We supply own-label toys to a large retail chain, which reopens our prices every year.
The chain wants a foldable mini camera quadcopter for beginners from 14 years, flown indoors and in still, dry air outdoors.

1. Volume is 200,000 a year. This is a cheap product: tooling can be spread over the volume, but every extra piece or minute of assembly counts against us.
2. Folded by hand, with its propellers on, it must fit a tray of 90 x 90 x 30 mm.
3. Open, with the propellers turning, it must stay within a 140 mm square. The arms must stay open at full power.
4. Ready to fly, it weighs under 55 g.
5. It hovers for 6 minutes with the camera on, from one 3.7 V lithium cell, at a rating of about 10 W.
6. The user changes the battery without tools and cannot seat it the wrong way. It charges outside the craft on our existing lead, which has two round 1.0 mm pins at 2.0 mm pitch, 3.8 mm long. Midway between them is a 0.7 mm square key, 4.2 mm long, with its underside 1.4 mm below the pins' axis.
7. Live video goes to a phone. The user sets the view by hand, anywhere from straight ahead to straight down in a few steps, and it stays there in flight.
8. It has two white lights at the front and a power button on top.
9. It survives a 1.2 m fall onto a hard floor. Leave a place for a clip-on propeller guard, to be sold later.
10. It meets the toy safety and radio rules of the EU and the US.
11. The maker is a general toy plant with moulding, a toolroom, printing, welding, board assembly and hand assembly lines. Its suppliers offer stampings, die castings, turned parts, springs, foam, motors, cells and electronics.

**Design reasoning**

**What the numbers ask for**

I budget 42 g, but the pieces add up to nearer 46 g, so I size the lift for 46 g. Each of four rotors then carries 11.5 g in hover. A 1.2 m fall brings 0.046 x 9.81 x 1.2 = 0.54 J, mostly onto one motor pod. The tray sets the folding, and the cell sets the flight time.

**Four small rotors, driven direct**

Larger geared propellers would hover on less power. The 140 mm square has room for about 63 mm blades. In the folded craft, though, they would use up nearly the tray's whole width. Gears and bearings would also be added four times.

I choose 46 mm two-blade propellers pressed straight onto 7 x 16.5 mm coreless motors. Full throttle takes 1.1 A x 0.75 mN m/A = 0.83 mN m. The motor is rated at 0.75 continuous and 1.5 peak, so full throttle is for bursts. Four rotors at 16 g lift 64 g, or 1.4 times the weight. That is enough for a beginner, but not lively.

**Folding into the tray**

Fixed arms need 123 mm across the blades, so they are out. Arms that hang down from horizontal hinges would reach about 10 mm below the ground line, making the craft some 34 mm tall.

So the arms swing level on vertical posts at x ±23.9, y ±24.4 mm. The front pair folds back and the rear pair forward, by 127° each, to a body waist 28 mm wide. The rotor axes on each side end 13.6 mm apart. The user turns the blades parallel, 37° from the body's axis, and they clear each other by about 0.2 mm.

**A hinge without rattle**

Each arm's ring turns on a hollow 3.5 mm post of the lower shell. The upper shell's lug holds the top of the post, so a blow is carried at both ends. One 1.4 x 5 mm screw clamps the lug to the post, not to the arm, which keeps 0.2 mm of end float.

A sprung tongue in the lower lug takes up that float. Its ridge enters one notch for open and one for folded, each cut slightly past the hard stop, so the arm is pressed onto its stop and up against the lug. The tongue is about 5 N/mm stiff and sits bent by 0.2 mm. Through a 45° flank at 3.3 mm radius, that gives roughly 3 mN m, against a motor reaction of 1.5 mN m at most. A separate steel spring would do the same work with four more pieces.

**Twelve moulds, few slides**

At 200,000 a year all the structural plastics are injection moulded. Shells, camera housing and battery pack are ABS, which holds its shape and can be cemented or welded. Arms, caps and propellers are PA6, for snaps, press fits and thin blades. The lamp bezels are PP.

Shell walls are about 1 mm. Both shells leave the mould in a straight pull. The lower shell needs four lips over the battery, which would normally call for slides. Instead, tapered pins rise through four windows in the belly and form the undersides of the lips. The faces on which these pins and the steps at the arms shut lean 3.5°.

**The cell and its bay**

The blocks around the detent tongues start 11.55 mm from the centreline, and the flight board lies 14.5 mm above the ground. Between them fits a pack 22.6 mm wide with a 350 mAh pouch, and 0.55 mm above the pouch for swelling. Using four fifths of it gives 0.28 Ah / 2.8 A = 0.1 h. A larger cell would need a larger body.

A battery door would be one more piece to lose. The pack carries its own two latches instead, and one pinch frees it and draws it out. The bay's mouth is wide only where the latches pass, so a reversed pack does not seat. The cell can deliver 8.7 A. Each motor is limited to 2 A, for a peak of 8.3 A in all.

**Camera, lights and button**

The camera module sits in a two-half housing with a pin at each end, laid into a fork under the nose. Two spring fingers of the upper shell click into its hubs every 30°, from 0 to 90°. They sit bent by 0.15 mm, so the housing does not shake. A servo would cost more and is not asked for.

The lamps press into bezels trapped between the shells. The power button is a tongue cut free in the roof, over a switch on the flight board.

**Leads through moving arms**

The motor's leads run from its tail up between two fins and along a channel under the arm. They rise through the root and wind round the pivot in a sunk track. Folding unwinds about 6 mm of lead instead of pulling on it. A fork in the lower shell holds the leads while the body is closed.

The motor plugs are small enough to pass through the arm. The lamp plug has three poles and the Wi-Fi plug four, so they cannot be exchanged. The Wi-Fi board stands on a pedestal over vents, and the controller switches it off after 90 s with the rotors stopped.

**Building and opening it**

These go into the lower shell from above: Wi-Fi board, camera, flight board with four screws, lamps, then the arms with their motors. The plugs follow, then the upper shell with four screws, the propellers and the battery. For service, turn the blades square to the arms, take out the four pivot screws and lift the upper shell gently, as an aerial is taped inside it.

**Check against the brief**

- Folded size: met once the blades are raised, which is not in the model yet. It is about 78 x 78 x 26.5 mm, with the blades parked as described. The front blades' trailing edges are drawn some 0.2 mm into the roof there, so the blades must sit higher on their hubs; the tray leaves 3.5 mm. The parking is then to be tested.
- Open size: met, at 123 x 116 mm over the turning propellers.
- Arms open at full power: met by calculation, roughly 3 against 1.5 mN m. If the bent ABS relaxes, leaving the notch still takes 0.3 mm x 5 N/mm x 3.3 mm = 5 mN m. The detent is to be tested over many folds, since its tongue strains about 1.5 %.
- Mass: met, at 42 g budgeted and about 46 g summed, of the 55 g allowed.
- Hover: 6 minutes by calculation, with no margin; to be tested. If it falls short, mass must come off or the cell and body must grow. Power is 2.8 A x 3.7 V = 10.4 W, in line with the rating.
- Battery: tool-free change, keying and the lead's interface are met. The socket's holes are 4.2 mm deep for the 3.8 mm pins, its keyway 4.4 mm for the 4.2 mm key. Latch life is to be tested.
- View: 0 to 90° in four positions, met. Holding it in flight is to be tested, as is the live video from the bought Wi-Fi board to a phone.
- Lights and button: met. The switch has only 0.25 mm of stroke, so the button's feel needs a trial.
- Fall: not met. I expect a pivot's screw boss to yield first, at an estimated 23 N on the pod. To take up 0.54 J at that force, the pod would have to give by 0.54 / 23 = 0.023 m, or 23 mm, and it cannot. Before release the arms must be made to give way up and down at less than 23 N on the pod and click back by hand, so that the body's shell takes the blow, to be tested by drops from 1.2 m onto a hard floor. Any mass this adds must be saved elsewhere, as the hover time has no margin, and the hover is to be timed with the new arms. Neither change is in the model yet: its arms still only swing level, and no mass has been saved for new ones.
- Guard: each pod has a window and a nick for it. The fit is to be tested once a guard exists.
- Toy and radio rules: to be tested, bare blades included, to EN 71-1, EN IEC 62115 and ASTM F963, and for radio to EN 300 328 and FCC Part 15. The cell is shut in a welded case.
- Cost: not costed. Moulds, pieces and assembly time must be priced before release. There are 20 moulded pieces and eight screws in each craft.

Other weak spots are the short clips of the motor caps, the tight press of the propellers on their shafts, and the thick guide ribs that may leave faint sinks in the lower shell. The strain in the clips and hubs must be worked out, and the ribs cored if first mouldings show sinks.

design.py (build123d, millimetres) builds the pieces and their assembly, and ends with product, the parts list, where each made piece names the folder of its shop programs. Its other words: bodies: what moves as one, the first standing still; joins: how the copies of a body hold; joints: a tree, each at 0 in the pose drawn; after: joints that move first; holds_by: the pair that keeps a setting, or hand, or load; stops: copies that meet at the end of a range; followers: pushed along until they touch; cables: drawn only; order: each copy with the way it comes from, and how far; show: about six seconds of the product at work; comes_out: pulls right out; limbs: a latch, tab or flap that bends as part of its piece; yearly: how many are made in a year; spec: the ratings, loads, sizes and flows of such a product; drives: what moves each axis; tools: tool points with their payload; balances: it walks, flies, swims or balances. Part 1 of 2:

FILE: design.py
"""Folding mini camera quadcopter. The nose points to -y, the left side to +x; it stands on its four motor pods."""
import functools
import math

from build123d import *


# Axes
PIVOT_X, PIVOT_Y = 23.9, 24.4
ARM_LENGTH = 17.6  # fold axis to rotor axis
ARM_ANGLE = 36  # open arm, from the cross axis
FOLD = 127  # the arms swing to the waist
PARK = 37  # the blades of the folded craft, from the body's axis
CAMERA_Y, CAMERA_Z, TILT = -32, 8, 90
CORNERS = {"front left": (1, -1), "front right": (-1, -1), "rear left": (1, 1), "rear right": (-1, 1)}

# Both shells. Outlines are the left half from nose to tail: x, y, corner radius.
WALL = 1
DRAFT, ROUND_DRAFT = 0.6, 1
SHUT_OFF = 3.5  # the lean of faces on which the mould's halves shut
COVE, RIB_COVE = 0.55, 0.35  # inside corners between walls, and at the roots of ribs
SEAM = 13.5
NOSE_Y, TAIL_Y = -41.1, 35.9
FRONT = [(5.9, NOSE_Y, 8), (15, -38.4, 3), (19.1, -32.2, 6), (17.8, -10.6, 1.5), (15.7, -8.2, 0.5)]
REAR = [(20.3, 13.1, 1.5), (16.5, 33.4, 3.4), (0, TAIL_Y, 60)]
WAIST_Y = 0.9
HULL = [*FRONT, (13.9, WAIST_Y, 0.5), *REAR]

# Upper shell. Spines are y and the height on the centre line.
CANOPY = [*FRONT, (9.1, 25, 3.6), (0, 26.1, 30)]
CANOPY_SPINE = [(-43, 19.5), (-30, 22.3), (-16, 23.7), (-2, 23.7), (13, 23), (28, 22.1)]
CANOPY_CROWN, CANOPY_EDGE = 47, 1
DECK = [(11.8, -3.1, 1.5), *REAR]
DECK_SPINE = [(-5, 21.8), (9, 21.3), (23, 20.5), (37, 19.4)]
DECK_CROWN, DECK_EDGE = 125, 0.6
PANEL = [(9.3, 7, 0.5), (15.4, 17.6, 0.6), (13.1, 29.6, 2.6), (0, 31.1, 50)]
PANEL_DEPTH = 0.5
UPPER_LEAN = 3
TAIL_SLOTS = [(6.9, 32.3), (8.7, 31.3), (10.4, 32)]  # x, front end
TAIL_SLOT_W, TAIL_SLOT_FLOOR = 0.9, 17.6
BUTTON_Y, BUTTON_R, BUTTON_NECK, BUTTON_ROOT, BUTTON_SLOT = 6.1, 4.1, 2.85, 14.2, 0.55
SIGN_R, SIGN_W, SIGN_DEPTH = 3.05, 0.45, 0.2
SWITCH_Y, STEM_D, STEM_GAP = 4.3, 1.6, 0.3  # the stem stands toward the tongue's free end, clear of the switch

# Lower shell
BELLY = 2.7
LOWER_LEAN = 7.5
BILGES = [(13.9, NOSE_Y - 1), (12.4, TAIL_Y + 1)]  # the belly rises toward the sides from this x, between the waist and this y
BILGE_ANGLE = 31
CHIN_Y, CHIN_ANGLE = -27, 35  # and toward the nose
RIB = 1.25
GUIDE_YS, GUIDE_T, REAR_GUIDE_Y = (-5.5, 8), 1.15, 28.5  # ribs that guide the battery
LIP, LIP_L, LIP_T, LIP_MARGIN = 1.3, 2.6, 0.9, 0.35  # lips on the front guides hold it down; each is moulded through a window in the floor
VENT_W, VENT_L = 1.2, 8
SLIT = 0.8  # round the spring tongues

# Arm folds. The pivot screws lie in the lugs' recesses
LUG_R, LUG_TOP_R, LUG_BACK = 5, 3.85, 13
LUG_BOTTOM, LUG_SHOULDER, LUG_TOP = 15.4, 17, 18.4
SHELF_R, SHELF_BOTTOM, SHELF_TOP, SHELF_CHAMFER = 4.95, 7.9, 9, 0.7
KEEL_BOTTOM, KEEL_SLOPE, KEEL_BEVEL, KEEL_T = 5.8, 12, 52, 1.4  # a keel under each shelf carries the post past the detent's slit
RECESS_D, RECESS_FLOOR, RECESS_EDGE = 3.1, 16.8, 0.25
POST_D, POST_TOP, POST_PLAY, POST_COVE = 3.5, 15.9, 0.2, 0.3
BOSS_D = 5
STOP_END = 2.6  # the upper shell's wall beside the open arm ends this far past the pivot
HEEL, HEEL_REACH, HEEL_END = 1.5, 4.7, 3.2  # the lower shell's ends sooner, and a heel on the open arm butts against it
FOLD_STOP = 7  # the folded arm meets a rib this far from the pivot
TONGUE_ROOT_T = 1.4
TONGUE_ROOT, TONGUE_TIP, TONGUE_Y0, TONGUE_Y1, TONGUE_CORNER = 12.8, 22.15, 20.3, 23.5, 1.5  # detent spring
POCKET_Y0, POCKET_Y1 = TONGUE_Y0 - SLIT - 0.1, TONGUE_Y1 + SLIT + 0.1  # the pocket that it lies in
PIP_FROM, PIP_TO, PIP_W, PIP_H, PIP_RAMP = 2.85, 3.75, 1.6, 0.7, 45  # the detent's ridge; it lets go at some 15 mN m
PRELOAD, NOTCH_LEAD = 0.2, 0.2  # the tongue is drawn as moulded and sits bent by PRELOAD, on the one flank of a notch that presses the arm on its stop
WIRE_Y, WIRE_NOTCH = 21.15, 6.5  # the motor leads enter the body here
FORK_SLOT_X, FORK_W, FORK_FLOOR, FORK_TOP = 16.1, 3, 15.3, 17  # and are pressed into a fork inside it

# Arm and pod
ARM_BOTTOM, ARM_TOP, ARM_CHAMFER = 9.2, 15.3, 0.6
ROOT_R, ARM_TAPER = 3.85, 3.4
POD_R, POD_WAIST, POD_TOP, POD_KNEE = 4.75, 4.85, 18, 4.8
POD_FOOT_R, POD_BOTTOM = 4.1, 0.5
FOOT_D, FOOT_OFFSET, FOOT_ANGLE, FOOT_ROUND = 2.1, 3.6, 122, 0.55
GROOVE_W, FIN_W, FIN_REACH, FIN_BOTTOM = 1.5, 0.9, 6.2, 1.6  # the leads climb between two fins
MOTOR_SEAT, MOTOR_GRIP, BORE_DRAFT = 1.3, 3, 0.65  # the bore grips the can's tail and opens above it
SEAT_HOLE, PASS_FROM, PASS_TO, PASS_W = 4.2, 2.65, 4.55, 3.9  # the motor's plug passes the pod's floor and the arm's root
TRACK_R, TRACK_FLOOR, TRACK_FROM, TRACK_TO = 2.5, 13.7, -165, 35  # the leads wind round the root in a sunk track
MARK_D, MARK_H = 0.9, 0.2  # a dot under the clockwise pods and blades pairs them
CLIP_R, CLIP_T, CLIP_W, CLIP_BOTTOM = 4.25, 0.65, 3.6, 15.35
BARB_W, BARB_H, BARB_BOTTOM, BARB, BARB_PLAY = 2.1, 0.9, 16.3, 0.3, 0.12
TAB_W, TAB_BOTTOM = 2.6, 16.6
WINDOW_W, WINDOW_BOTTOM = 4.9, 11.8
NICK_W, NICK_BOTTOM, NICK_TOP, NICK_R = 3.6, 9.5, 10.4, 4.65
CAP_R, CAP_T, CAP_EDGE, CAP_HOLE = 4.2, 0.9, 0.25, 4.4
CAP_RELIEF = 0.2  # with the room under the rim, it takes a can that is 0.4 too long

# Motor, coreless, size 716
MOTOR_D, MOTOR_L, MOTOR_SHAFT, MOTOR_E, MOTOR_NOSE = 7, 16.5, 1, 5, 2.5
MOTOR_BORE, CRUSH, CRUSH_R = MOTOR_D - 0.04, 0.09, 0.25
MOTOR_TOP = MOTOR_SEAT + MOTOR_L
LEAD, SIGNAL_LEAD = 0.6, 0.5  # AWG 28 and AWG 32 with thin insulation
ARCH = 1.3  # spare length of the leads rises this far over the board

# Propeller. Rows: radius, then offset and height of the leading edge and of the trailing edge.
HUB_R, HUB_BOTTOM, HUB_TOP, HUB_BORE = 1.9, 19.2, 26.5, 0.96
SHAFT_END, HUB_FLOOR = MOTOR_TOP + MOTOR_E, 0.8  # a floor in the hub's bore stops it on the shaft
BLADE = [(0.2, 1.5, 24.8, -1.8, 22.3), (2.5, 2.2, 24.8, -2.7, 22.2), (5, 2.8, 24.7, -3.4, 22.1), (8, 3.35, 24.7, -3.95, 22), (11, 3.75, 24.6, -4.3, 22.05),
         (14, 3.9, 24.45, -4.4, 22.2), (17, 3.8, 24.25, -4.3, 22.5), (19, 3.45, 24.1, -3.95, 22.8), (20.8, 2.85, 24, -3.3, 23.15), (22, 2.1, 23.95, -2.55, 23.45),
         (22.8, 1.25, 23.9, -1.7, 23.65), (23.2, 0.35, 23.85, -0.8, 23.75)]
BLADE_T, BLADE_LAND, BLADE_CAMBER = 0.8, 0.5, 0.07  # the edges keep a land that fills

# Eyes
EYE_X, EYE_Y, EYE_Z, EYE_ANGLE = 10.85, -39.7, 13, 16.5
EYE_W, EYE_H, EYE_T, BROW = 7.2, 5.5, 0.8, 0.55
EYE_NECK, EYE_DEPTH, EYE_EARS, EAR_GAP = 4.8, 3.3, 6.6, 1.25
LAMP_D = 3
LAMP_FLANGE, LAMP_LEGS, LAMP_PITCH = 1, 4, 2.5

# Camera
BARREL_R, BARREL_HALF, BARREL_WALL = 5.7, 5.2, 1.1
TRUNNION_D, TRUNNION_END, TRUNNION_PLAY = 2.4, 7.2, 0.2
FORK_X, CHEEK_R = 5.9, 2.4
CLICK_R, CLICK_X, CLICK_DEPTH, CLICK_STEP, FINGER_ROOT = 2.4, 5.7, 0.3, 30, 20.1  # spring fingers click into the camera's hubs
CLICK_PRELOAD, CLICK_LEAN = 0.15, 2  # the fingers are drawn as moulded and sit bent by the preload; the hubs' grooves lean as the bent fingers do
CAMERA_BACK = CAMERA_Y + BARREL_R + 0.3
STOP_TAB_R, STOP_TAB_T = 7, 1.2
MODULE_W, MODULE_FRONT, MODULE_BACK, LENS_D, LENS_FRONT = 8, -0.9, 1.7, 5.6, -5
PEG_D, PEG_L, PEG_Y, PEG_Z = 1, 1.5, 3.2, 2.8
FLEX_W, FLEX_DROP = 5, 1.3
WIFI_W, WIFI_L, WIFI_T, WIFI_Y = 22, 13, 0.8, -17.9
PEDESTAL_TOP = 5.1  # the Wi-Fi board stands clear of the floor, with vents under both its ends
WIFI_VENTS = [(x, WIFI_Y) for x in (-9.2, -6.8, 6.8, 9.2)]
TAPE_W, TAPE_L, TAPE_T = 10, 8, 0.5

FLOOR = BELLY + WALL
PACK_HALF, PACK_FRONT, PACK_REAR, PACK_TOP, PACK_PLAY, PACK_NOSE = 11.3, -9.8, 33.2, 13.25, 0.15, 1.2
PACK_WALL, PACK_SIDE = 1, 1.15  # floor and lid; sides
PACK_FLOOR, PACK_RIM, PACK_MIDDLE = FLOOR + PACK_WALL, PACK_TOP - PACK_WALL, (PACK_FRONT + PACK_REAR) / 2
PACK_TAPE_Y = 12
GUIDE_X = PACK_HALF + PACK_PLAY
PACK_VENTS = [(x, PACK_TAPE_Y + way * (TAPE_L + VENT_L) / 2) for x in (-6.2, -3.4, 3.4, 6.2) for way in (-1, 1)]  # in line through the belly, the case and the lid
DIRECTOR_W, DIRECTOR_H, LID_TONGUE = 0.4, 0.3, 0.8  # the ridge that melts in the lid's weld, and the tongues that locate the lid before it touches
CELL_T, CELL_W, CELL_L, CELL_BOARD, CELL_BOARD_T, CELL_REAR = 6.5, 19, 36.5, 4.5, 2.8, 31.7
BULKHEAD_Y, BULKHEAD_T = CELL_REAR - CELL_L + CELL_BOARD - 0.2, 1.3  # a wall of the lid stops the pouch short of the socket's pins
POWER_W, POWER_H, POWER_PITCH, POWER_PIN, POWER_KEY = 5.4, 3, 2, 1, 0.7
POWER_Z, POWER_FACE, POWER_LEG_Y, POWER_HOLE = PACK_RIM - POWER_H / 2, -10.4, -12.9, 1.1

# The battery's two latches: a pinch on their pads frees it and draws it out. Each lets go at some 3 N and then meets a stop
LATCH_X, LATCH_BOTTOM, LATCH_RAMP, LATCH_ROOT, LATCH_TRAVEL = 14.2, 9.25, 12.5, 18.6, 1.5
LATCH_CATCH, LATCH_BARB, LATCH_PLAY = 31, 0.8, 0.3
CATCH_LEAN = 4  # the shell's catches lean outward toward the seam, as the leaves twist when their pads are pinched
GRIP_X, GRIP_LIP, GRIP_BOTTOM, GRIP_TOP, GRIP_LEAN = 15.6, 0.8, 3.9, 7.2, 5
GRIP_FRONT, GRIP_STEP, GRIP_REAR = 33.6, 35.7, 36.9

# Flight board
BOARD_Z, BOARD_T = 14.5, 0.8
BOARD_TOP = BOARD_Z + BOARD_T
BOARD_FRONT, BOARD_REAR = -20, 21.5
BOARD = [(12.2, BOARD_FRONT, 1), (15.2, -17.2, 1), (15.2, -10, 1), (11.8, -6.5, 1), (11.8, 7, 1), (18.1, 12, 1), (18.1, 15.4, 1), (13.5, 18, 1), (11.5, BOARD_REAR, 1)]
BOARD_SCREWS = [(side * x, y) for side in (1, -1) for x, y in ((13.2, -16), (16.2, 13.4))]
BOARD_POST_D = 3.2
SWITCH_H, SWITCH_TRAVEL = 2.5, 0.25
BAROMETER, AERIAL = (-7.3, 4.2), (9.6, 8.4)
FOAM_W, FOAM_T, FOAM_CORNER = 5, 3, 1
PITCH, SOCKET_ENDS, SOCKET_L, SOCKET_H, SOCKET_PINS, SOCKET_TAIL = 1.25, 3, 5.5, 3.5, 4.45, 2.3  # signal plugs: Molex PicoBlade
PLUG_OUT, PLUG_Z = 0.9, 1.8
MOTOR_PITCH, MOTOR_SOCKET_W, MOTOR_SOCKET_L, MOTOR_SOCKET_H, MOTOR_MOUTH = 1.2, 4.2, 4.3, 1.4, 2.3  # motor plugs: JST ACH, pressed in from above
MOTOR_PLUG_W, MOTOR_PLUG_NECK, MOTOR_PLUG_Z = 3.2, 2.4, 0.3
MOTOR_SOCKETS = {name: (sx * 9.9, -11.4) if sy < 0 else (sx * 7, 16) for name, (sx, sy) in CORNERS.items()}
LAMP_SOCKET, WIFI_SOCKET = (4.5, BOARD_FRONT), (-3.9, BOARD_FRONT)
LAMP_POLES, WIFI_POLES = 3, 4  # unlike, so that the two plugs cannot change places
SIGNAL_SOCKETS = [(LAMP_SOCKET, LAMP_POLES), (WIFI_SOCKET, WIFI_POLES)]

# Thread-forming screws
SCREW_D, SCREW_PILOT, SCREW_CLEAR, SCREW_L, PILOT_DRAFT = 1.4, 1.05, 1.6, 5, 0.7
PILOT_FLOOR, BOARD_PILOT_FLOOR = RECESS_FLOOR - SCREW_L - 0.6, BOARD_TOP - SCREW_L - 0.6
POST_CORE_D = 1.3

ON_BASE = (Align.CENTER, Align.CENTER, Align.MIN)
FROM_TOP = (Align.CENTER, Align.CENTER, Align.MAX)
ARM_PLACE = Location((PIVOT_X, PIVOT_Y, 0), (0, 0, ARM_ANGLE))  # the rear left pivot, x along its open arm
STOP_CORNER = ARM_PLACE * Location((HEEL, SHELF_R, 0), (0, 0, 45))  # the outer corner of the wall that the heel butts against, x outward
EYE_PLANE = Plane((EYE_X, EYE_Y, EYE_Z), x_dir=Vector(1, 0, 0).rotate(Axis.Z, EYE_ANGLE), z_dir=Vector(0, -1, 0).rotate(Axis.Z, EYE_ANGLE))


def tan(degrees):
    return math.tan(math.radians(degrees))


def both_sides(shape):
    return [shape, shape.mirror(Plane.YZ)]


def four_corners(shape):
    return [*both_sides(shape), *both_sides(shape.mirror(Plane.XZ))]


def outline(half, z, inset=0.0, least=0.3):
    """The symmetric outline with round corners at height z, set in all round; no corner's radius falls under least."""
    corners = [*half, *[(-x, y, r) for x, y, r in reversed(half) if x]]
    points, arcs = [Vector(x, y) for x, y, _ in corners], []
    for k, point in enumerate(points):
        arrive, leave = (point - points[k - 1]).normalized(), (points[(k + 1) % len(points)] - point).normalized()
        turn = math.atan2(arrive.cross(leave).Z, arrive.dot(leave))
        inward = (arrive + leave).normalized().rotate(Axis.Z, 90)
        apex = point + inward * (inset / math.cos(turn / 2))
        radius = math.copysign(max(corners[k][2] - math.copysign(1, turn) * inset, least), turn)
        run = radius * math.tan(turn / 2)
        arcs.append((apex - arrive * run, apex + inward * (radius / math.cos(turn / 2) - radius), apex + leave * run))
    with BuildSketch(Plane.XY.offset(z)) as plan:
        with BuildLine():
            for k, arc in enumerate(arcs):
                Line(arcs[k - 1][2], arc[0])
                ThreePointArc(*arc)
        make_face()
    return plan.sketch


def pad(x0, x1, y0, y1, z0, z1, draft=DRAFT):
    """A rib or a pocket: a rectangle at z0 that narrows toward z1 by its draft."""
    with BuildPart() as block:
        for z, less in ((z0, 0), (z1, 2 * abs(z1 - z0) * tan(draft))):
            with BuildSketch(Plane.XY.offset(z)):
                with Locations(((x0 + x1) / 2, (y0 + y1) / 2)):
                    Rectangle(abs(x1 - x0) - less, abs(y1 - y0) - less)
        loft(ruled=True)
    return block.part


def pin(x, y, d, z0, z1, draft=ROUND_DRAFT):
    """A boss or a cored hole: d across at z1, wider toward z0 by its draft."""
    with BuildPart() as cone:
        with Locations(Plane((x, y, z0), z_dir=(0, 0, z1 - z0))):
            Cone(d / 2 + abs(z1 - z0) * tan(draft), d / 2, abs(z1 - z0), align=ON_BASE)
    return cone.part


@functools.cache
def crown(deck, drop):
    """All that lies under the domed roof of the canopy or the deck, lowered by drop."""
    spine, radius = (DECK_SPINE, DECK_CROWN) if deck else (CANOPY_SPINE, CANOPY_CROWN)
    reach = 23
    sag = radius - math.sqrt(radius**2 - reach**2)
    with BuildPart() as roof:
        for y, z in spine:
            with BuildSketch(Plane.XZ.offset(-y)):
                with BuildLine():
                    arc = ThreePointArc((-reach, z - drop - sag), (0, z - drop), (reach, z - drop - sag))
                    Polyline(arc @ 1, (reach, 5), (-reach, 5), arc @ 0)
                make_face()
        loft()
    return roof.part


@functools.cache
def hood(deck, wall=0.0):
    """The canopy or the rear deck as a solid; with a wall, the room under it, rounded between roof and sides."""
    with BuildPart() as solid:
        loft([outline(DECK if deck else CANOPY, z, wall + (z - SEAM) * tan(UPPER_LEAN), 0.3 + wall / 2) for z in (SEAM - bool(wall), 25)], ruled=True)
        add(crown(deck, wall * (1.4 if deck else 1.05)), mode=Mode.INTERSECT)
        fillet(solid.faces().sort_by(Axis.Z)[-1].edges(), COVE if wall else DECK_EDGE if deck else CANOPY_EDGE)
    return solid.part


@functools.cache
def hull(wall=0.0):
    """The lower body as a solid; with a wall, the room in it."""
    floor = BELLY + wall
    with BuildPart() as solid:
        loft([outline(HULL, z, wall + (SEAM - z) * tan(LOWER_LEAN), 0.3 + wall / 2) for z in (floor, SEAM + 1.5 * bool(wall))], ruled=True)
        for x, y in BILGES:
            x -= wall * tan(BILGE_ANGLE / 2)
            with BuildSketch(Plane.XZ.offset(-WAIST_Y)):
                Polygon((x - 1, floor - tan(BILGE_ANGLE)), (x + 10, floor - tan(BILGE_ANGLE)), (x + 10, floor + 10 * tan(BILGE_ANGLE)), align=None)
                mirror(about=Plane.YZ)
            extrude(amount=y - WAIST_Y, dir=(0, 1, 0), mode=Mode.SUBTRACT)
        split(bisect_by=Plane((0, CHIN_Y, BELLY), z_dir=(0, tan(CHIN_ANGLE), 1)).offset(wall))
    return solid.part


def lug_plan(z, radius, root=None, back=LUG_BACK):
    """A lug's outline at the rear left pivot: a round end, and sides that run into the body."""
    root = root or radius
    with BuildSketch(Plane(ARM_PLACE).offset(z)) as plan:
        with BuildLine():
            end = ThreePointArc((0, -radius), (radius, 0), (0, radius))
            Polyline(end @ 1, (-back, root), (-back, -root), end @ 0)
        make_face()
    return plan.sketch


def flank(along):
    """Half the width of the arm's beam at its lower edge."""
    return ROOT_R - along * tan(ARM_TAPER)


def stop_plan(z, end):
    """Where the wall stands that the open arm leans on."""
    with BuildSketch(Plane(ARM_PLACE).offset(z)) as plan:
        Polygon((-LUG_BACK, ROOT_R + 0.1), (0.4, ROOT_R + 0.1), (end - 0.6, flank(end - 0.6)), (end, flank(end)), (end, 6), (-LUG_BACK, 6), align=None)
    return plan.sketch


def upright_wall(z, lean=DRAFT):
    """Under a lug the body's wall stands nearly upright from the seam to z, so that the mould can leave."""
    with BuildPart() as wall:
        past = SEAM + math.copysign(1, SEAM - z)
        loft([outline(HULL, past, tan(lean) - 0.03), outline(HULL, z, -0.03 - abs(z - SEAM) * tan(lean))], ruled=True)
    return wall.part


def upper_lug_skin(inset=0.0):
    with BuildPart() as skin:
        loft([lug_plan(SEAM, LUG_R + 0.05 - inset), lug_plan(LUG_SHOULDER, LUG_R - 0.05 - inset), lug_plan(LUG_TOP - 20 * inset, LUG_TOP_R, LUG_R - 0.35)], ruled=True)
    return skin.part


def upper_lug():
    with BuildPart() as hollow:
        extrude(lug_plan(LUG_BOTTOM, LUG_R + 1), amount=SEAM - 0.5 - LUG_BOTTOM)
        extrude(stop_plan(SEAM - 1, STOP_END), amount=4, mode=Mode.SUBTRACT)
        # cored out from below; the motor leads run round the boss
        loft([lug_plan(LUG_BOTTOM - 0.1, LUG_R - WALL - 0.05), lug_plan(LUG_SHOULDER - 0.2, LUG_R - WALL - 0.1), lug_plan(LUG_TOP - WALL, LUG_TOP_R - 0.4)], ruled=True)
        add(upright_wall(LUG_TOP), mode=Mode.SUBTRACT)
    with BuildPart() as lug:
        add(upper_lug_skin())
        add(hollow.part, mode=Mode.SUBTRACT)
        add(pin(PIVOT_X, PIVOT_Y, BOSS_D, LUG_TOP - 0.6, ARM_TOP))  # the detent presses the arm up against it
        add(pin(PIVOT_X, PIVOT_Y, POST_D + 0.1, ARM_TOP - 0.1, POST_TOP, 10), mode=Mode.SUBTRACT)  # the post's pilot
        add(pin(PIVOT_X, PIVOT_Y, RECESS_D - 0.1, LUG_TOP + 0.1, RECESS_FLOOR, 2), mode=Mode.SUBTRACT)
        with Locations((PIVOT_X, PIVOT_Y, LUG_TOP)):
            Hole(SCREW_CLEAR / 2)
            Cone(RECESS_D / 2 - RECESS_EDGE, RECESS_D / 2 + RECESS_EDGE, 2 * RECESS_EDGE, align=FROM_TOP, mode=Mode.SUBTRACT)
    return lug.part


def lower_lug_skin():
    with BuildPart() as skin:
        loft([lug_plan(z, radius, back=LUG_BACK - 1) for z, radius in ((SHELF_BOTTOM, SHELF_R - SHELF_CHAMFER), (SHELF_BOTTOM + SHELF_CHAMFER, SHELF_R), (SEAM, LUG_R + 0.05))], ruled=True)
    return skin.part


def lower_lug(front):
    """Drawn at the rear left pivot; the front lugs meet a wall of their own."""
    wall = upright_wall(SHELF_BOTTOM, SHUT_OFF)
    with BuildPart() as gap:
        extrude(lug_plan(SHELF_TOP, LUG_R + 1, back=LUG_BACK - 0.5), amount=SEAM + 0.5 - SHELF_TOP)
        extrude(stop_plan(SHELF_TOP, HEEL), amount=7, taper=DRAFT, mode=Mode.SUBTRACT)
        add(STOP_CORNER * pad(0, 1, -0.6, 0.6, SHELF_TOP, SEAM + 0.5, -SHUT_OFF))  # this corner and the body's wall lean where the mould's parting steps down
        add(wall.mirror(Plane.XZ) if front else wall, mode=Mode.SUBTRACT)
    with BuildPart() as lug:
        add(lower_lug_skin())
        add(gap.part, mode=Mode.SUBTRACT)
        # the rib that stops the folded arm
        with BuildSketch(Plane(ARM_PLACE * Location((0, 0, SHELF_TOP), (0, 0, -FOLD)))):
            near, far = FOLD_STOP - RIB / 2, FOLD_STOP + RIB / 2
            Polygon((near, -6), (far, -6), (far, -flank(far)), (near, -flank(near)), align=None)
        extrude(amount=2.5, taper=DRAFT)
    return lug.part.mirror(Plane.XZ) if front else lug.part


def button_slot():
    """The keyhole slot that leaves the power button on its tongue."""
    with BuildSketch(Plane.XY.offset(21)) as slot:
        for more, mode in ((BUTTON_SLOT, Mode.ADD), (0, Mode.SUBTRACT)):
            with Locations((0, BUTTON_Y)):
                Circle(BUTTON_R + more, mode=mode)
                Rectangle(2 * (BUTTON_NECK + more), BUTTON_ROOT - BUTTON_Y, align=(Align.CENTER, Align.MIN), mode=mode)
        with Locations(*[(side * (BUTTON_NECK + BUTTON_SLOT / 2), BUTTON_ROOT) for side in (1, -1)]):
            Circle(BUTTON_SLOT / 2)
    return slot.sketch


def tail_slots():
    with BuildSketch(Plane.XY.offset(TAIL_SLOT_FLOOR)) as slots:
        with Locations(*[(side * x, y + 2.5) for x, y in TAIL_SLOTS for side in (1, -1)]):
            SlotOverall(5, TAIL_SLOT_W, rotation=90)
    return slots.sketch


def sunk(plan, deck, depth):
    """What a sketch takes from a domed roof when it is sunk into it by depth."""
    with BuildPart() as cut:
        extrude(plan, amount=7)
        add(crown(deck, depth), mode=Mode.SUBTRACT)
    return cut.part


def power_sign():
    with BuildSketch(Plane.XY.offset(21)) as sign:
        with BuildLine():
            ring = CenterArc((0, BUTTON_Y), SIGN_R, -34, 248)
        SlotArc(ring, SIGN_W)
        with Locations((0, BUTTON_Y - 2)):
            SlotCenterToCenter(1.7, SIGN_W, rotation=90)
    return sign.sketch


def eye_seat(z0, z1):
    """The notch for an eye's neck, open toward the other shell from z0 to z1 about its axis."""
    with BuildPart() as notch:
        with BuildSketch(EYE_PLANE.offset(1)):
            Circle(EYE_NECK / 2 + 0.05)
            if z1 > z0:
                with Locations((0, z0)):
                    Rectangle(EYE_NECK + 0.1, z1 - z0, align=(Align.CENTER, Align.MIN))
        extrude(amount=-EYE_DEPTH - 1.2)
    return notch.part


def brow():
    """The oval hood of the upper shell that an eye sits in."""
    with BuildPart() as oval:
        with BuildSketch(EYE_PLANE.offset(-0.9)):
            Ellipse(EYE_W / 2 + BROW + 0.2, EYE_H / 2 + BROW + 0.4)
        with BuildSketch(EYE_PLANE.offset(EYE_T - 0.15)):
            Ellipse(EYE_W / 2 + BROW - 0.1, EYE_H / 2 + BROW - 0.1)
        loft(ruled=True)
        with BuildSketch(EYE_PLANE):
            Ellipse(EYE_W / 2 + 0.05, EYE_H / 2 + 0.05)
        extrude(amount=EYE_T, mode=Mode.SUBTRACT)
        split(bisect_by=Plane.XY.offset(SEAM))
    return oval.part


def deck_with_panel():
    with BuildPart() as deck:
        add(hood(True))
        add(sunk(outline(PANEL, 17), True, PANEL_DEPTH), mode=Mode.SUBTRACT)
    return deck.part


def camera_yoke():
    """Two spring fingers that keep the camera's pins down and click into its hubs, and the braced web between them that ends the tilt."""
    face, web = CLICK_X - CLICK_PRELOAD, CLICK_X - 1.7
    inner, tip, stop = face - 0.1, CAMERA_Z + TRUNNION_D / 2 + 0.06, CAMERA_Y - STOP_TAB_T / 2 + 0.09
    with BuildPart() as yoke:
        add(both_sides(pad(inner, inner + 1.35, CAMERA_Y - TRUNNION_D / 2, CAMERA_Y + TRUNNION_D / 2, 23, tip)))
        for z, reach in ((tip, CLICK_DEPTH), (23, CLICK_DEPTH + 0.19)):
            with BuildSketch(Plane.XY.offset(z)):
                Polygon((face - reach, CAMERA_Y), (face + 0.2, CAMERA_Y - reach - 0.2), (face + 0.2, CAMERA_Y + reach + 0.2), align=None)
        add(loft(ruled=True).mirror(Plane.YZ))
        add(pad(-web, web, stop - 1.2, stop, 23, CAMERA_Z + BARREL_R + 0.75))
        add(pad(-RIB / 2, RIB / 2, stop - 3, stop - 0.6, 23, CAMERA_Z + BARREL_R + 2))
        add(crown(False, WALL / 2), mode=Mode.INTERSECT)
    return yoke.part


def bay_rail():
    """A rib from the tail to the flight board keeps the battery level as it goes in."""
    with BuildPart() as rail:
        add(pad(-0.55, 0.55, BOARD_REAR + 0.6, TAIL_Y, 23, SEAM))
        add(hood(False, WALL / 2) + hood(True, WALL / 2), mode=Mode.INTERSECT)
    return rail.part


def foam_seat():
    """The ring that the barometer's foam is stuck to."""
    with BuildPart() as ring:
        add(pin(*BAROMETER, FOAM_W - 0.2, 23, BOARD_TOP + FOAM_T))
        add(pin(*BAROMETER, FOAM_W - 2.2, BOARD_TOP + FOAM_T, 23), mode=Mode.SUBTRACT)
        add(crown(False, WALL / 2), mode=Mode.INTERSECT)
    return ring.part


def make_upper_shell():
    with BuildPart() as shell:
        add([deck_with_panel(), hood(False), *four_corners(upper_lug()), *both_sides(brow())])
        add([hood(False, WALL), hood(True, WALL)], mode=Mode.SUBTRACT)
        add(four_corners(pad(15, PIVOT_X - 3, WIRE_Y - WIRE_NOTCH / 2, WIRE_Y + WIRE_NOTCH / 2, SEAM - 0.5, LUG_TOP - WALL - 0.1)), mode=Mode.SUBTRACT)
        add(both_sides(eye_seat(0, 0)), mode=Mode.SUBTRACT)
        add([camera_yoke(), bay_rail(), foam_seat()])
        add(pin(0, SWITCH_Y, STEM_D, 22.7, BOARD_TOP + SWITCH_H + STEM_GAP))
        extrude(button_slot(), amount=4, mode=Mode.SUBTRACT)
        add(sunk(power_sign(), False, SIGN_DEPTH), mode=Mode.SUBTRACT)
        extrude(tail_slots(), amount=3, mode=Mode.SUBTRACT)
    return shell.part


def guide_lip(y):
    """The lip on a guide rib that reaches over the battery's lid."""
    with BuildPart() as lip:
        with BuildSketch(Plane.XY.offset(SEAM)):
            half = [(GUIDE_X - LIP, LIP_L / 2), (GUIDE_X + 0.2, LIP_L / 2), (GUIDE_X + 1.4, LIP_L / 2 - 0.5)]
            Polygon(*[(x, y - w) for x, w in half], *[(x, y + w) for x, w in reversed(half)], align=None)
        extrude(amount=LIP_T)
        with BuildSketch(Plane.YZ.offset(GUIDE_X - LIP)):  # the lead-in
            Polygon((y + LIP_L / 2 - 0.4, SEAM), (y + LIP_L / 2, SEAM), (y + LIP_L / 2, SEAM + 0.4), align=None)
        extrude(amount=LIP - 0.1, mode=Mode.SUBTRACT)
    return lip.part


def lip_windows(top):
    """The room under each lip. Its four sides lean, since the mould shuts on them; the guide meets the battery at its lid."""
    bottom = BELLY - 0.5
    flare = (SEAM - bottom) * tan(SHUT_OFF)
    more = LIP_MARGIN + flare
    return [window for y in GUIDE_YS for window in both_sides(pad(GUIDE_X - LIP - more, GUIDE_X - 0.04 + flare, y - LIP_L / 2 - more, y + LIP_L / 2 + more, bottom, top, SHUT_OFF))]


def pedestal(inset):
    """The raised part of the floor under the Wi-Fi board; with an inset, the hollow beneath it."""
    with BuildPart() as block:
        add(pad(inset - TAPE_W / 2, TAPE_W / 2 - inset, WIFI_Y - TAPE_L / 2 + inset, WIFI_Y + TAPE_L / 2 - inset, BELLY - inset, PEDESTAL_TOP - inset))
        _, upright, top = block.edges().group_by(Axis.Z)
        if inset < WALL:
            fillet(upright, FOAM_CORNER)
        else:
            fillet(upright + top, COVE)
    return block.part


def vents(places, z):
    with BuildSketch(Plane.XY.offset(z)) as slots:
        with Locations(*places):
            SlotOverall(VENT_L, VENT_W, rotation=90)
    return slots.sketch


def cross_rib(y, rows, top=SEAM + 2):
    """A rib across the lower shell, with draft and round corners. Rows: x, its thickness there and the corner's radius."""
    with BuildPart() as rib:
        loft([outline([(thick / 2, x, radius) for x, thick, radius in rows], z, (z - BELLY) * tan(DRAFT)) for z in (BELLY, top)], ruled=True)
    return Location((0, y, 0), (0, 0, -90)) * rib.part


def lower_room():
    """The room in the lower shell, rounded between floor and walls and at the roots of its ribs."""
    fork_y, fork_l = (NOSE_Y + CAMERA_BACK + RIB) / 2, CAMERA_BACK + RIB - NOSE_Y
    box_y, box_l = (POCKET_Y0 - RIB + POCKET_Y1 + KEEL_T) / 2, POCKET_Y1 + KEEL_T - POCKET_Y0 + RIB + 0.14
    end = WALL / 2  # the radius at a rib's end
    ribs = [
        *[cross_rib(y, [(GUIDE_X - 0.7, LIP_L + 1.1, end), (GUIDE_X + 2.6, GUIDE_T, 3), (22, GUIDE_T, end)]) for y in GUIDE_YS],  # the battery's guides widen toward their lips
        cross_rib(REAR_GUIDE_Y, [(GUIDE_X, RIB, end), (22, RIB, end)], SHELF_TOP),
        cross_rib(PACK_FRONT - RIB / 2, [(8, RIB, end), (12.5, RIB, end), (20, 4, end)]),  # the battery's stop
        *[cross_rib(way * box_y, [(TONGUE_ROOT - RIB, box_l, end), (22, box_l, end)]) for way in (1, -1)],  # blocks for the detents' pockets
    ]
    with BuildPart() as room:
        add(hull(WALL))
        fillet(room.edges().filter_by(lambda edge: edge.bounding_box().max.Z < SEAM), COVE)
        add(pedestal(0), mode=Mode.SUBTRACT)
        fillet(room.edges(Select.NEW), COVE)
        add(cross_rib(fork_y, [(side * (FORK_X + RIB + 0.1), fork_l, end) for side in (-1, 1)]), mode=Mode.SUBTRACT)  # the block for the camera's fork
        fillet(room.edges(Select.NEW).filter_by_position(Axis.Z, BELLY, SEAM + 1.4), RIB_COVE)
        split(bisect_by=Plane.YZ)
        for rib in ribs:
            add(rib, mode=Mode.SUBTRACT)
            top = min(rib.bounding_box().max.Z, SEAM + 1.5)
            fillet(room.edges(Select.NEW).filter_by_position(Axis.Z, BELLY, top - 0.1), RIB_COVE)
        mirror(about=Plane.YZ)
    return room.part


def lower_ribs():
    """The small ribs of the lower shell, cut off where they meet the walls."""
    with BuildPart() as ribs:
        add(both_sides(pad(LATCH_X, 22, LATCH_CATCH - 0.1, TAIL_Y, BELLY, SEAM)))  # the catches for the battery's latches
        add([pad(x - 1.1, x + 1.1, 0.5 - POCKET_Y0, y, BELLY, SHELF_TOP) for x, y in BOARD_SCREWS if y < 0])  # webs to the board's front posts
        behind = EYE_DEPTH + LAMP_FLANGE + 0.03  # a rib behind each lamp's flange
        add(both_sides(Location((EYE_X, EYE_Y, 0), (0, 0, EYE_ANGLE)) * pad(-1.5, 1.5, behind, behind + RIB, BELLY, EYE_Z - 0.6)))
        add(hull(WALL / 2), mode=Mode.INTERSECT)
    return ribs.part


def eye_cradle():
    """The half tube that carries an eye."""
    radius = EYE_NECK / 2 + WALL
    with BuildPart() as cradle:
        with BuildSketch(EYE_PLANE.offset(-0.6)):
            Trapezoid(2 * radius + 0.1, 7, 89, align=(Align.CENTER, Align.CENTER))
        extrude(amount=0.9 - EYE_DEPTH)
        add(hull(WALL / 2), mode=Mode.INTERSECT)
        with BuildSketch(EYE_PLANE.offset(-0.02)):
            Circle(radius - 0.1)
        extrude(amount=0.4 - EYE_DEPTH)
        split(bisect_by=Plane.XY.offset(SEAM), keep=Keep.BOTTOM)
    return cradle.part


def tongue_plan(z, more):
    """A detent's spring tongue, grown by more on all sides but its root."""
    with BuildSketch(Plane.XY.offset(z)) as plan:
        with Locations((TONGUE_ROOT, (TONGUE_Y0 + TONGUE_Y1) / 2)):
            Rectangle(TONGUE_TIP + more - TONGUE_ROOT, TONGUE_Y1 - TONGUE_Y0 + 2 * more, align=(Align.MIN, Align.CENTER))
        fillet(plan.vertices().group_by(Axis.X)[-1].sort_by(Axis.Y)[0], TONGUE_CORNER + more)
        if more:
            fillet(plan.vertices().group_by(Axis.X)[0], COVE)
        with Locations((PIVOT_X, PIVOT_Y)):  # it keeps clear of the post's foot
            Circle(PIP_FROM - 0.1 - more, mode=Mode.SUBTRACT)
    return plan.sketch


def tongue_slit():
    """The slit that frees the tongue in the lower lug."""
    with BuildPart() as slit:
        extrude(tongue_plan(SHELF_BOTTOM - 0.5, SLIT), amount=2)
        extrude(tongue_plan(SHELF_BOTTOM - 0.5, 0), amount=2, mode=Mode.SUBTRACT)
    return slit.part


def tongue_pocket():
    """The pocket under the tongue, open to the belly."""
    with BuildPart() as pocket:
        loft([Pos(-0.06, 0, 0) * tongue_plan(BELLY - 0.5, SLIT + 0.18), tongue_plan(SHELF_BOTTOM, SLIT + 0.04)], ruled=True)
    return pocket.part


def keel():
    """The block under the shelf, deepest at the body. The tongue's pocket leaves a wall of it that runs round to the post."""
    top = SHELF_BOTTOM + SHELF_CHAMFER
    with BuildPart() as wall:
        loft([tongue_plan(BELLY, SLIT + KEEL_T - 0.07), tongue_plan(top, SLIT + KEEL_T)], ruled=True)
        add(pin(PIVOT_X, PIVOT_Y, POST_D + 0.3, top, BELLY))
        split(bisect_by=Plane((PIVOT_X, 0, KEEL_BOTTOM), z_dir=(-tan(KEEL_SLOPE), 0, 1)))
        split(bisect_by=Plane(ARM_PLACE * Location((0, 0.2 - SHELF_R, top), (-KEEL_BEVEL, 0, 0))))
    return wall.part


def lead_fork():
    """The fork that a motor's leads are pressed into before the body is closed."""
    with BuildPart() as fork:
        add(pad(FORK_SLOT_X - FORK_W / 2 + 0.05, FORK_SLOT_X + FORK_W / 2, POCKET_Y0 - RIB + 0.05, POCKET_Y0 - 0.05, SEAM - 0.1, FORK_TOP))
        with BuildSketch(Plane.XZ.offset(-POCKET_Y0)):
            half = [(LEAD / 2 - 0.02, FORK_FLOOR), (LEAD / 2, FORK_TOP - 0.4), (LEAD / 2 + 0.3, FORK_TOP)]
            Polygon(*[(FORK_SLOT_X + x, z) for x, z in half], *[(FORK_SLOT_X - x, z) for x, z in reversed(half)], align=None)
        extrude(amount=RIB, mode=Mode.SUBTRACT)
    return fork.part


def tongue_wedge():
    """The tongue grows thicker toward its root."""
    with BuildPart() as wedge:
        with BuildSketch(Plane.XZ.offset(-TONGUE_Y1)):
            Polygon((TONGUE_ROOT - 0.2, SHELF_TOP - TONGUE_ROOT_T), (TONGUE_TIP - 1.5, SHELF_BOTTOM), (TONGUE_TIP - 1.5, SHELF_TOP), (TONGUE_ROOT - 0.2, SHELF_TOP), align=None)
        extrude(amount=TONGUE_Y1 - TONGUE_Y0)
    return wedge.part


def ridge(start, end, width, height):
    """A ridge along x with the detent's ramps, standing on z = 0."""
    with BuildPart() as bar:
        with BuildSketch(Plane.YZ.offset(start)):
            Trapezoid(width, height, PIP_RAMP, align=(Align.CENTER, Align.MIN))
        extrude(amount=end - start)
    return bar.part


def pilot(x, y, top, floor):
    """The cored hole for a thread-forming screw, with its lead-in."""
    with BuildPart() as hole:
        add(pin(x, y, SCREW_PILOT, top, floor, PILOT_DRAFT))
        with Locations((x, y, top)):
            Cone(SCREW_PILOT / 2, SCREW_PILOT / 2 + 0.3, 0.3, align=FROM_TOP)
    return hole.part


def pivot_post():
    """The hollow post that an arm turns on, and the ridge on the tongue beside it."""
    with BuildPart() as post:
        add(pin(PIVOT_X, PIVOT_Y, POST_D, SHELF_TOP - 0.2, POST_TOP))
        chamfer(post.edges().group_by(Axis.Z)[-1], 0.3)
        with Locations((PIVOT_X, PIVOT_Y, SHELF_TOP)):  # its foot is rounded into the shelf, within the lead-in of the arm's bore
            Cylinder(POST_D / 2 + 2 * POST_COVE, 0.3, align=FROM_TOP)
        fillet(post.edges(Select.NEW), POST_COVE)
        add(ARM_PLACE * Location((0, 0, SHELF_TOP), (0, 0, 180)) * ridge(PIP_FROM, PIP_TO, PIP_W, PIP_H))
    return post.part


def post_cores(d, floor):
    """All eight posts are cored from below, up to a floor under their screw holes."""
    return [*four_corners(pin(PIVOT_X, PIVOT_Y, d, KEEL_BOTTOM - 0.5, PILOT_FLOOR - floor)), *[pin(x, y, d, BELLY - 0.1, BOARD_PILOT_FLOOR - floor) for x, y in BOARD_SCREWS]]


def camera_window():
    """The opening in the chin that the camera looks through."""
    return pad(-FORK_X - 0.1, FORK_X + 0.1, NOSE_Y + WALL + 0.3, CAMERA_BACK + 0.1, BOARD_Z, BELLY - 0.5)


def bay_mouth():
    """The opening in the tail for the battery. It is wide only where the latches pass, and so refuses a pack that is turned round."""
    top = SEAM + 0.1
    flare = (top - LATCH_BOTTOM) * tan(CATCH_LEAN)
    with BuildPart() as mouth:
        for half, bottom, lean in ((PACK_HALF + PACK_PLAY + 0.1, FLOOR, DRAFT), (LATCH_X + PACK_PLAY + flare, SHELF_TOP, CATCH_LEAN)):
            add(pad(-half, half, 30, TAIL_Y + 2, top, bottom, lean))
    return mouth.part


def make_lower_shell():
    with BuildPart() as shell:
        add(hull())
        add([*both_sides(lower_lug(True)), *both_sides(lower_lug(False))])
        add(four_corners(keel()))
        add(lower_room(), mode=Mode.SUBTRACT)
        # the detents' blocks stay high only as buttresses beside the gaps in the wall, and the camera's block only at its sides
        add(four_corners(pad(TONGUE_ROOT - RIB - 0.5, FORK_SLOT_X - FORK_W / 2 + 0.05, POCKET_Y0 - RIB - 0.2, POCKET_Y1 + KEEL_T + 0.2, SEAM + 0.5, SHELF_TOP)), mode=Mode.SUBTRACT)
        add(pad(-FORK_X - 0.1, FORK_X + 0.1, CAMERA_Y, CAMERA_BACK + 2 * RIB, BOARD_Z, CAMERA_Z - STOP_TAB_T / 2), mode=Mode.SUBTRACT)
        add(lower_ribs())
        add(both_sides(eye_cradle()))
        add(both_sides(eye_seat(0, 3)), mode=Mode.SUBTRACT)
        # the camera's window, and the cheeks with the seats for its pins
        with BuildSketch(Plane.YZ) as cheek:
            with Locations((CAMERA_Y, CAMERA_Z - CHEEK_R)):
                Rectangle(2 * CHEEK_R, 2 * CHEEK_R - 0.8, align=(Align.CENTER, Align.MIN))
            fillet(cheek.vertices().group_by(Axis.Y)[0].sort_by(Axis.X)[0], CHEEK_R - 0.2)
        extrude(amount=TRUNNION_END + 0.2 + WALL, both=True)
        add(camera_window(), mode=Mode.SUBTRACT)
        with BuildSketch(Plane.YZ):
            with Locations((CAMERA_Y, CAMERA_Z)):
                Circle(TRUNNION_D / 2)
                Polygon((-TRUNNION_D / 2, 0), (TRUNNION_D / 2, 0), (TRUNNION_D / 2 + 0.1, 4.7), (TRUNNION_D / 2 + 0.6, 5.5), (-TRUNNION_D / 2 - 0.6, 5.5), (-TRUNNION_D / 2 - 0.1, 4.7), align=None)
        extrude(amount=TRUNNION_END + 0.2, both=True, mode=Mode.SUBTRACT)
        add(pad(-FLEX_W / 2 - 0.5, FLEX_W / 2 + 0.5, CAMERA_BACK - 0.5, CAMERA_BACK + 1.5, CAMERA_Z, CAMERA_Z - FLEX_DROP - 0.8), mode=Mode.SUBTRACT)
        # detent tongues, free above and below
        add(four_corners(tongue_pocket()), mode=Mode.SUBTRACT)
        add(four_corners(pad(TONGUE_ROOT, 20, POCKET_Y0, POCKET_Y1, SEAM + 0.5, SHELF_TOP)), mode=Mode.SUBTRACT)
        add(four_corners(pivot_post()))
        add(four_corners(tongue_slit()), mode=Mode.SUBTRACT)
        add(four_corners(lead_fork()))
        add(four_corners(tongue_wedge()))
        add(four_corners(pilot(PIVOT_X, PIVOT_Y, POST_TOP, PILOT_FLOOR)), mode=Mode.SUBTRACT)
        # posts for the flight board
        add([pin(x, y, BOARD_POST_D, BELLY, BOARD_Z) & hull(WALL / 2) for x, y in BOARD_SCREWS])
        add([pilot(x, y, BOARD_Z, BOARD_PILOT_FLOOR) for x, y in BOARD_SCREWS], mode=Mode.SUBTRACT)
        add(post_cores(POST_CORE_D, 1), mode=Mode.SUBTRACT)
        # the battery bay's mouth and lips, the hollow under the Wi-Fi board's pedestal, and the vents
        add(bay_mouth(), mode=Mode.SUBTRACT)
        add([lip for y in GUIDE_YS for lip in both_sides(guide_lip(y))])
        add(lip_windows(SEAM), mode=Mode.SUBTRACT)
        add(pedestal(WALL), mode=Mode.SUBTRACT)
        extrude(vents([*PACK_VENTS, *WIFI_VENTS], BELLY), amount=WALL, mode=Mode.SUBTRACT)
    return shell.part


def beam_plan(z, inset):
    """The arm's outline from its round root to the pod's axis."""
    lean = math.radians(ARM_TAPER)
    radius = ROOT_R * math.cos(lean) - inset
    x, y = radius * math.sin(lean), radius * math.cos(lean)
    end = y - (ARM_LENGTH - x) * math.tan(lean)
    with BuildSketch(Plane.XY.offset(z)) as plan:
        with BuildLine():
            root = ThreePointArc((x, y), (-radius, 0), (x, -y))
            Polyline(root @ 1, (ARM_LENGTH, -end), (ARM_LENGTH, end), root @ 0)
        make_face()
    return plan.sketch


def pod_recess(width, z0, z1, turn, floor=CLIP_R):
    """A flat-sided recess in the pod's wall, about the pod's own axis."""
    with BuildPart() as recess:
        with Locations(Location((0, 0, z0), (0, 0, turn))):
            Box(POD_R + 0.3, width, z1 - z0, align=(Align.MIN, Align.CENTER, Align.MIN))
        Cylinder(floor, 2 * HUB_TOP, mode=Mode.SUBTRACT)
    return recess.part


def pod_barbs():
    """The two ramps that the cap's clips snap over, about the pod's own axis."""
    with BuildPart() as barbs:
        with BuildSketch(Plane.XZ):
            Polygon((CLIP_R - 0.1, BARB_BOTTOM), (CLIP_R + BARB, BARB_BOTTOM), (CLIP_R + BARB, BARB_BOTTOM + 0.15), (CLIP_R - 0.1, BARB_BOTTOM + BARB_H + 0.2), align=None)
        revolve(axis=Axis.Z)
        Box(12, BARB_W, 2 * HUB_TOP, mode=Mode.INTERSECT)
    return barbs.part

def beam_channel():
    """The channel under the beam, open to the floor."""
    start, end = ROOT_R + 0.2, ARM_LENGTH - FIN_REACH - 0.1
    with BuildPart() as channel:
        for z, wall in ((ARM_BOTTOM - 0.1, 0.9), (ARM_TOP - WALL, 1.1)):
            with BuildSketch(Plane.XY.offset(z)):
                Polygon((start + wall - 0.9, wall - flank(start)), (end - wall + 0.9, wall - flank(end)), (end - wall + 0.9, flank(end) - wall), (start + wall - 0.9, flank(start) - wall), align=None)
        loft(ruled=True)
    return channel.part


def motor_bore():
    with BuildPart() as bore:
        with Locations((ARM_LENGTH, 0, POD_TOP)):
            Cylinder(MOTOR_BORE / 2, POD_TOP - MOTOR_SEAT, align=FROM_TOP)
        add(pin(ARM_LENGTH, 0, MOTOR_BORE, POD_TOP, MOTOR_SEAT + MOTOR_GRIP, BORE_DRAFT))
        with Locations((ARM_LENGTH, 0, MOTOR_SEAT)):  # four crush ribs hold the can upright
            with PolarLocations((MOTOR_D - CRUSH) / 2 + CRUSH_R, 4, 45):
                Cylinder(CRUSH_R, POD_TOP - MOTOR_SEAT, align=ON_BASE, mode=Mode.SUBTRACT)
        with Locations((ARM_LENGTH, 0, POD_TOP)):
            Cone(MOTOR_BORE / 2 - 0.1, MOTOR_BORE / 2 + 0.3, 0.7, align=FROM_TOP)
    return bore.part


def detent_notches():
    """The notches under the arm's root for open and folded. Each lies a little past its stop."""
    sunk_in = SHELF_TOP + PIP_H - PRELOAD - ARM_BOTTOM
    width = PIP_W - 2 * (PIP_H - sunk_in) / tan(PIP_RAMP) + 2 * NOTCH_LEAD
    notch = ridge(POST_D / 2 - 0.2, PIP_TO + 0.5, width, sunk_in + PRELOAD)
    return [Location((0, 0, ARM_BOTTOM), (0, 0, angle)) * Pos(0, lead, 0) * notch for angle, lead in ((180, -NOTCH_LEAD), (180 + FOLD, NOTCH_LEAD))]


def lead_track():
    """The leads lie round a collar, below the face that the upper shell bears on; its sloping outer wall lets them unwind as the arm folds."""
    with BuildPart() as track:
        with BuildSketch(Plane.XZ.rotated((0, 0, TRACK_FROM))):
            Polygon((TRACK_R + 0.03, TRACK_FLOOR), (TRACK_R + 0.5, TRACK_FLOOR), (TRACK_R + 1.2, ARM_TOP), (TRACK_R, ARM_TOP), align=None)
        revolve(axis=Axis.Z, revolution_arc=TRACK_TO - TRACK_FROM)
    return track.part


def folding_arm(hand):
    """Origin on the fold axis at floor level, x toward the rotor. hand -1 carries an anticlockwise rotor; 1 is its mirror image."""
    rise = ARM_TOP - ARM_CHAMFER - ARM_BOTTOM
    pod = Location((ARM_LENGTH, 0, 0))
    with BuildPart() as arm:
        loft([beam_plan(ARM_BOTTOM, 0), beam_plan(ARM_BOTTOM + rise, rise * tan(ROUND_DRAFT)), beam_plan(ARM_TOP, ARM_CHAMFER)], ruled=True)
        with BuildSketch(Plane.XZ):
            with BuildLine():
                Polyline(*[(ARM_LENGTH + r, z) for r, z in ((0, POD_BOTTOM), (POD_FOOT_R - 0.4, POD_BOTTOM), (POD_FOOT_R + 0.1, POD_BOTTOM + 0.4), (POD_R, POD_KNEE), (POD_WAIST, ARM_BOTTOM),
                                                            (POD_R - 0.05, POD_TOP - 0.35), (POD_R - 0.4, POD_TOP), (0, POD_TOP))], close=True)
            make_face()
        revolve(axis=Axis((ARM_LENGTH, 0, 0), (0, 0, 1)))
        with BuildPart():  # the fins
            with BuildSketch(Plane.XZ):
                Polygon(*[(ARM_LENGTH - r, z) for r, z in ((3, FIN_BOTTOM), (3, ARM_BOTTOM), (FIN_REACH, ARM_BOTTOM), (FIN_REACH - 0.1, POD_KNEE - 0.6), (FIN_REACH - 0.9, FIN_BOTTOM))], align=None)
            extrude(amount=3, both=True)
            add(pad(0, ARM_LENGTH, -GROOVE_W / 2 - FIN_W - 0.15, GROOVE_W / 2 + FIN_W + 0.15, ARM_BOTTOM, 0), mode=Mode.INTERSECT)
        with BuildSketch(Plane.XY.offset(ARM_BOTTOM)):  # the heel
            Polygon((HEEL, ROOT_R - 1), (HEEL_END, ROOT_R - 1), (HEEL_END, flank(HEEL_END) - 0.1), (HEEL + 0.6, HEEL_REACH - 0.2), (HEEL, HEEL_REACH), align=None)
        extrude(amount=SEAM - 0.2 - ARM_BOTTOM, taper=DRAFT)
        add(beam_channel(), mode=Mode.SUBTRACT)
        with BuildPart() as feet:
            with Locations(*[pod * Location((0, 0, 0), (0, 0, side * FOOT_ANGLE)) * Location((FOOT_OFFSET, 0, 0)) for side in (1, -1)]):
                Cone(FOOT_D / 2 - 0.15, FOOT_D / 2, POD_KNEE, align=ON_BASE)
            fillet(feet.edges().group_by(Axis.Z)[0], FOOT_ROUND)
        # the motor's seat and the way of its leads
        add(motor_bore(), mode=Mode.SUBTRACT)
        with Locations(pod):
            Cylinder(SEAT_HOLE / 2, 2 * MOTOR_SEAT + 1, mode=Mode.SUBTRACT)
        add(pad(ARM_LENGTH - 7, ARM_LENGTH - 4.25, -GROOVE_W / 2 - 0.1, GROOVE_W / 2 + 0.1, 0, ARM_TOP - WALL - 0.1), mode=Mode.SUBTRACT)
        add(pad(ARM_LENGTH - 6, ARM_LENGTH, -GROOVE_W / 2 - 0.1, GROOVE_W / 2 + 0.1, 0, MOTOR_SEAT + 1.6), mode=Mode.SUBTRACT)
        add(pad(PASS_FROM, PASS_TO, -PASS_W / 2, PASS_W / 2, ARM_BOTTOM - 0.1, ARM_TOP + 0.1), mode=Mode.SUBTRACT)
        add(lead_track(), mode=Mode.SUBTRACT)
        # recesses and barbs for the cap, and the window and the nick for a propeller guard
        for turn in (0, 180):
            add(pod * pod_recess(CLIP_W + 0.2, ARM_TOP, POD_TOP + 1, turn), mode=Mode.SUBTRACT)
            add(pod * pod_recess(TAB_W + 0.2, TAB_BOTTOM - 0.15, POD_TOP + 1, turn + 90), mode=Mode.SUBTRACT)
        add(pod * pod_recess(WINDOW_W, WINDOW_BOTTOM, ARM_TOP, 0), mode=Mode.SUBTRACT)
        add(pod * pod_recess(NICK_W, NICK_BOTTOM, NICK_TOP, 0, NICK_R), mode=Mode.SUBTRACT)
        add(pod * pod_barbs())
        # the pivot's bore
        add(pin(0, 0, POST_D + POST_PLAY, ARM_BOTTOM - 0.1, ARM_TOP + 0.1), mode=Mode.SUBTRACT)
        with Locations((0, 0, ARM_BOTTOM)):
            Cone(POST_D / 2 + 0.45, POST_D / 2, 0.45, align=ON_BASE, mode=Mode.SUBTRACT)
        add(detent_notches(), mode=Mode.SUBTRACT)
        if hand > 0:
            add(pin(ARM_LENGTH + SEAT_HOLE / 2 + MARK_D - 0.1, 0, MARK_D, POD_BOTTOM + 0.1, POD_BOTTOM - MARK_H, 10))
            mirror(about=Plane.XZ, mode=Mode.REPLACE)
    return arm.part


def make_arm_cw():
    return folding_arm(1)


def make_arm_ccw():
    return folding_arm(-1)


def make_motor_cap():
    """Origin on the rotor axis at floor level."""
    top, inner, outer = POD_TOP + CAP_T, CLIP_R + 0.03, CLIP_R + CLIP_T
    with BuildPart() as cap:
        with Locations((0, 0, POD_TOP)):
            Cylinder(CAP_R, CAP_T, align=ON_BASE)
        chamfer(cap.edges().group_by(Axis.Z)[-1], CAP_EDGE)
        for bottom, size in ((CLIP_BOTTOM, (12, CLIP_W)), (TAB_BOTTOM, (TAB_W, 12))):  # two clips along the arm, two tabs across it
            with BuildPart():
                with BuildSketch(Plane.XZ) as leg:
                    Polygon((inner, bottom), (outer, bottom), (outer, top), (CAP_R - 1, top), (CAP_R - 1, POD_TOP), (inner, POD_TOP), align=None)
                    fillet(leg.vertices().sort_by_distance((outer, top, 0))[0], outer - CAP_R + 0.1)
                revolve(axis=Axis.Z)
                Box(*size, 2 * HUB_TOP, mode=Mode.INTERSECT)
        with Locations((0, 0, BARB_BOTTOM - BARB_PLAY)):  # the clips' eyes catch on the pod's barbs
            Box(12, BARB_W + 0.2, BARB_H + 0.2, align=ON_BASE, mode=Mode.SUBTRACT)
        with Locations((0, 0, top)):
            Hole(CAP_HOLE / 2)  # wider than the propeller's hub
        with Locations((0, 0, POD_TOP)):
            Cylinder(MOTOR_D / 2 + 0.1, CAP_RELIEF, align=ON_BASE, mode=Mode.SUBTRACT)
    return cap.part


def blade_section(row, hand):
    """A cambered section with a small land at each edge."""
    radius, lead, lead_z, trail, trail_z = row
    chord = lead - trail
    middle = (lead_z + trail_z) / 2 + BLADE_CAMBER * chord
    thick, land = min(BLADE_T, BLADE_LAND + 0.09 * chord) / 2, BLADE_LAND / 2
    with BuildSketch(Plane.YZ.offset(radius)) as section:
        with BuildLine():
            upper = ThreePointArc((-hand * lead, lead_z + land), (-hand * (lead + trail) / 2, middle + thick), (-hand * trail, trail_z + land))
            lower = ThreePointArc((-hand * trail, trail_z - land), (-hand * (lead + trail) / 2, middle - thick), (-hand * lead, lead_z - land))
            Line(upper @ 1, lower @ 0)
            Line(lower @ 1, upper @ 0)
        make_face()
    return section.sketch


def propeller(hand):
    """Origin on the rotor axis at floor level, blades along x. hand 1 turns clockwise from above, -1 anticlockwise."""
    with BuildPart() as screw:
        blade = loft([blade_section(row, hand) for row in BLADE])
        add(blade.rotate(Axis.Z, 180))
        with BuildSketch(Plane.XZ):
            with BuildLine():
                side = Polyline((0.6, HUB_TOP), (0, HUB_TOP), (0, HUB_BOTTOM), (HUB_R - 0.35, HUB_BOTTOM), (HUB_R - 0.05, HUB_BOTTOM + 0.3), (HUB_R, 22.3), (HUB_R, HUB_TOP - 1.45))
                TangentArc(side @ 1, side @ 0, tangent=(0, 1))
            make_face()
        revolve(axis=Axis.Z)
        with Locations(Plane((0, 0, HUB_BOTTOM), z_dir=(0, 0, -1))):
            CounterSinkHole(HUB_BORE / 2, HUB_BORE / 2 + 0.2, SHAFT_END - HUB_BOTTOM, 60)  # presses onto the 1 mm motor shaft
        with Locations((0, 0, SHAFT_END + HUB_FLOOR)):
            Cylinder(HUB_BORE / 2, HUB_TOP - SHAFT_END, align=ON_BASE, mode=Mode.SUBTRACT)
        if hand > 0:
            radius, lead, lead_z, trail, trail_z = BLADE[2]
            middle = (lead_z + trail_z) / 2 + BLADE_CAMBER * (lead - trail)
            add([pin(way * radius, -way * (lead + trail) / 2, MARK_D, middle, middle - BLADE_T / 2 - MARK_H, 10) for way in (1, -1)])
    return screw.part


def make_propeller_cw():
    return propeller(1)


def make_propeller_ccw():
    return propeller(-1)


def make_eye():
    """Origin on the shell's face, z outward, y up."""
    with BuildPart() as eye:
        with BuildSketch():
            Ellipse(EYE_W / 2, EYE_H / 2)
        extrude(amount=EYE_T)
        Cylinder(EYE_NECK / 2, EYE_DEPTH, align=FROM_TOP)
        with Locations((0, SEAM - EYE_Z, -EAR_GAP)):  # ears lie on the cradle behind the upper shell's wall
            Box(EYE_EARS, WALL, 1.2, align=(Align.CENTER, Align.MIN, Align.MAX))
        with BuildSketch(Plane.XY.offset(EYE_T)):
            Ellipse(EYE_W / 2 - 0.4, EYE_H / 2 - 0.35)
        with BuildSketch(Plane.XY.offset(EYE_T - 0.45)):
            Ellipse(LAMP_D / 2 + 0.3, LAMP_D / 2 + 0.15)
        loft(mode=Mode.SUBTRACT)
        with Locations(Plane((0, 0, -EYE_DEPTH), z_dir=(0, 0, -1))):
            CounterSinkHole(LAMP_D / 2 - 0.02, LAMP_D / 2 + 0.15, 6, 60)  # socket for a 3 mm lamp
    return eye.part


def camera_openings():
    """The hole for the lens and the slot for the flat cable."""
    with BuildPart() as openings:
        with Locations(Plane.XZ.offset(3)):
            Cylinder(LENS_D / 2 + 0.1, 4, align=ON_BASE)
        with Locations((0, BARREL_R, -FLEX_DROP)):
            Box(FLEX_W + 0.6, 2 * (BARREL_R - MODULE_BACK + 0.2), 1)
    return openings.part
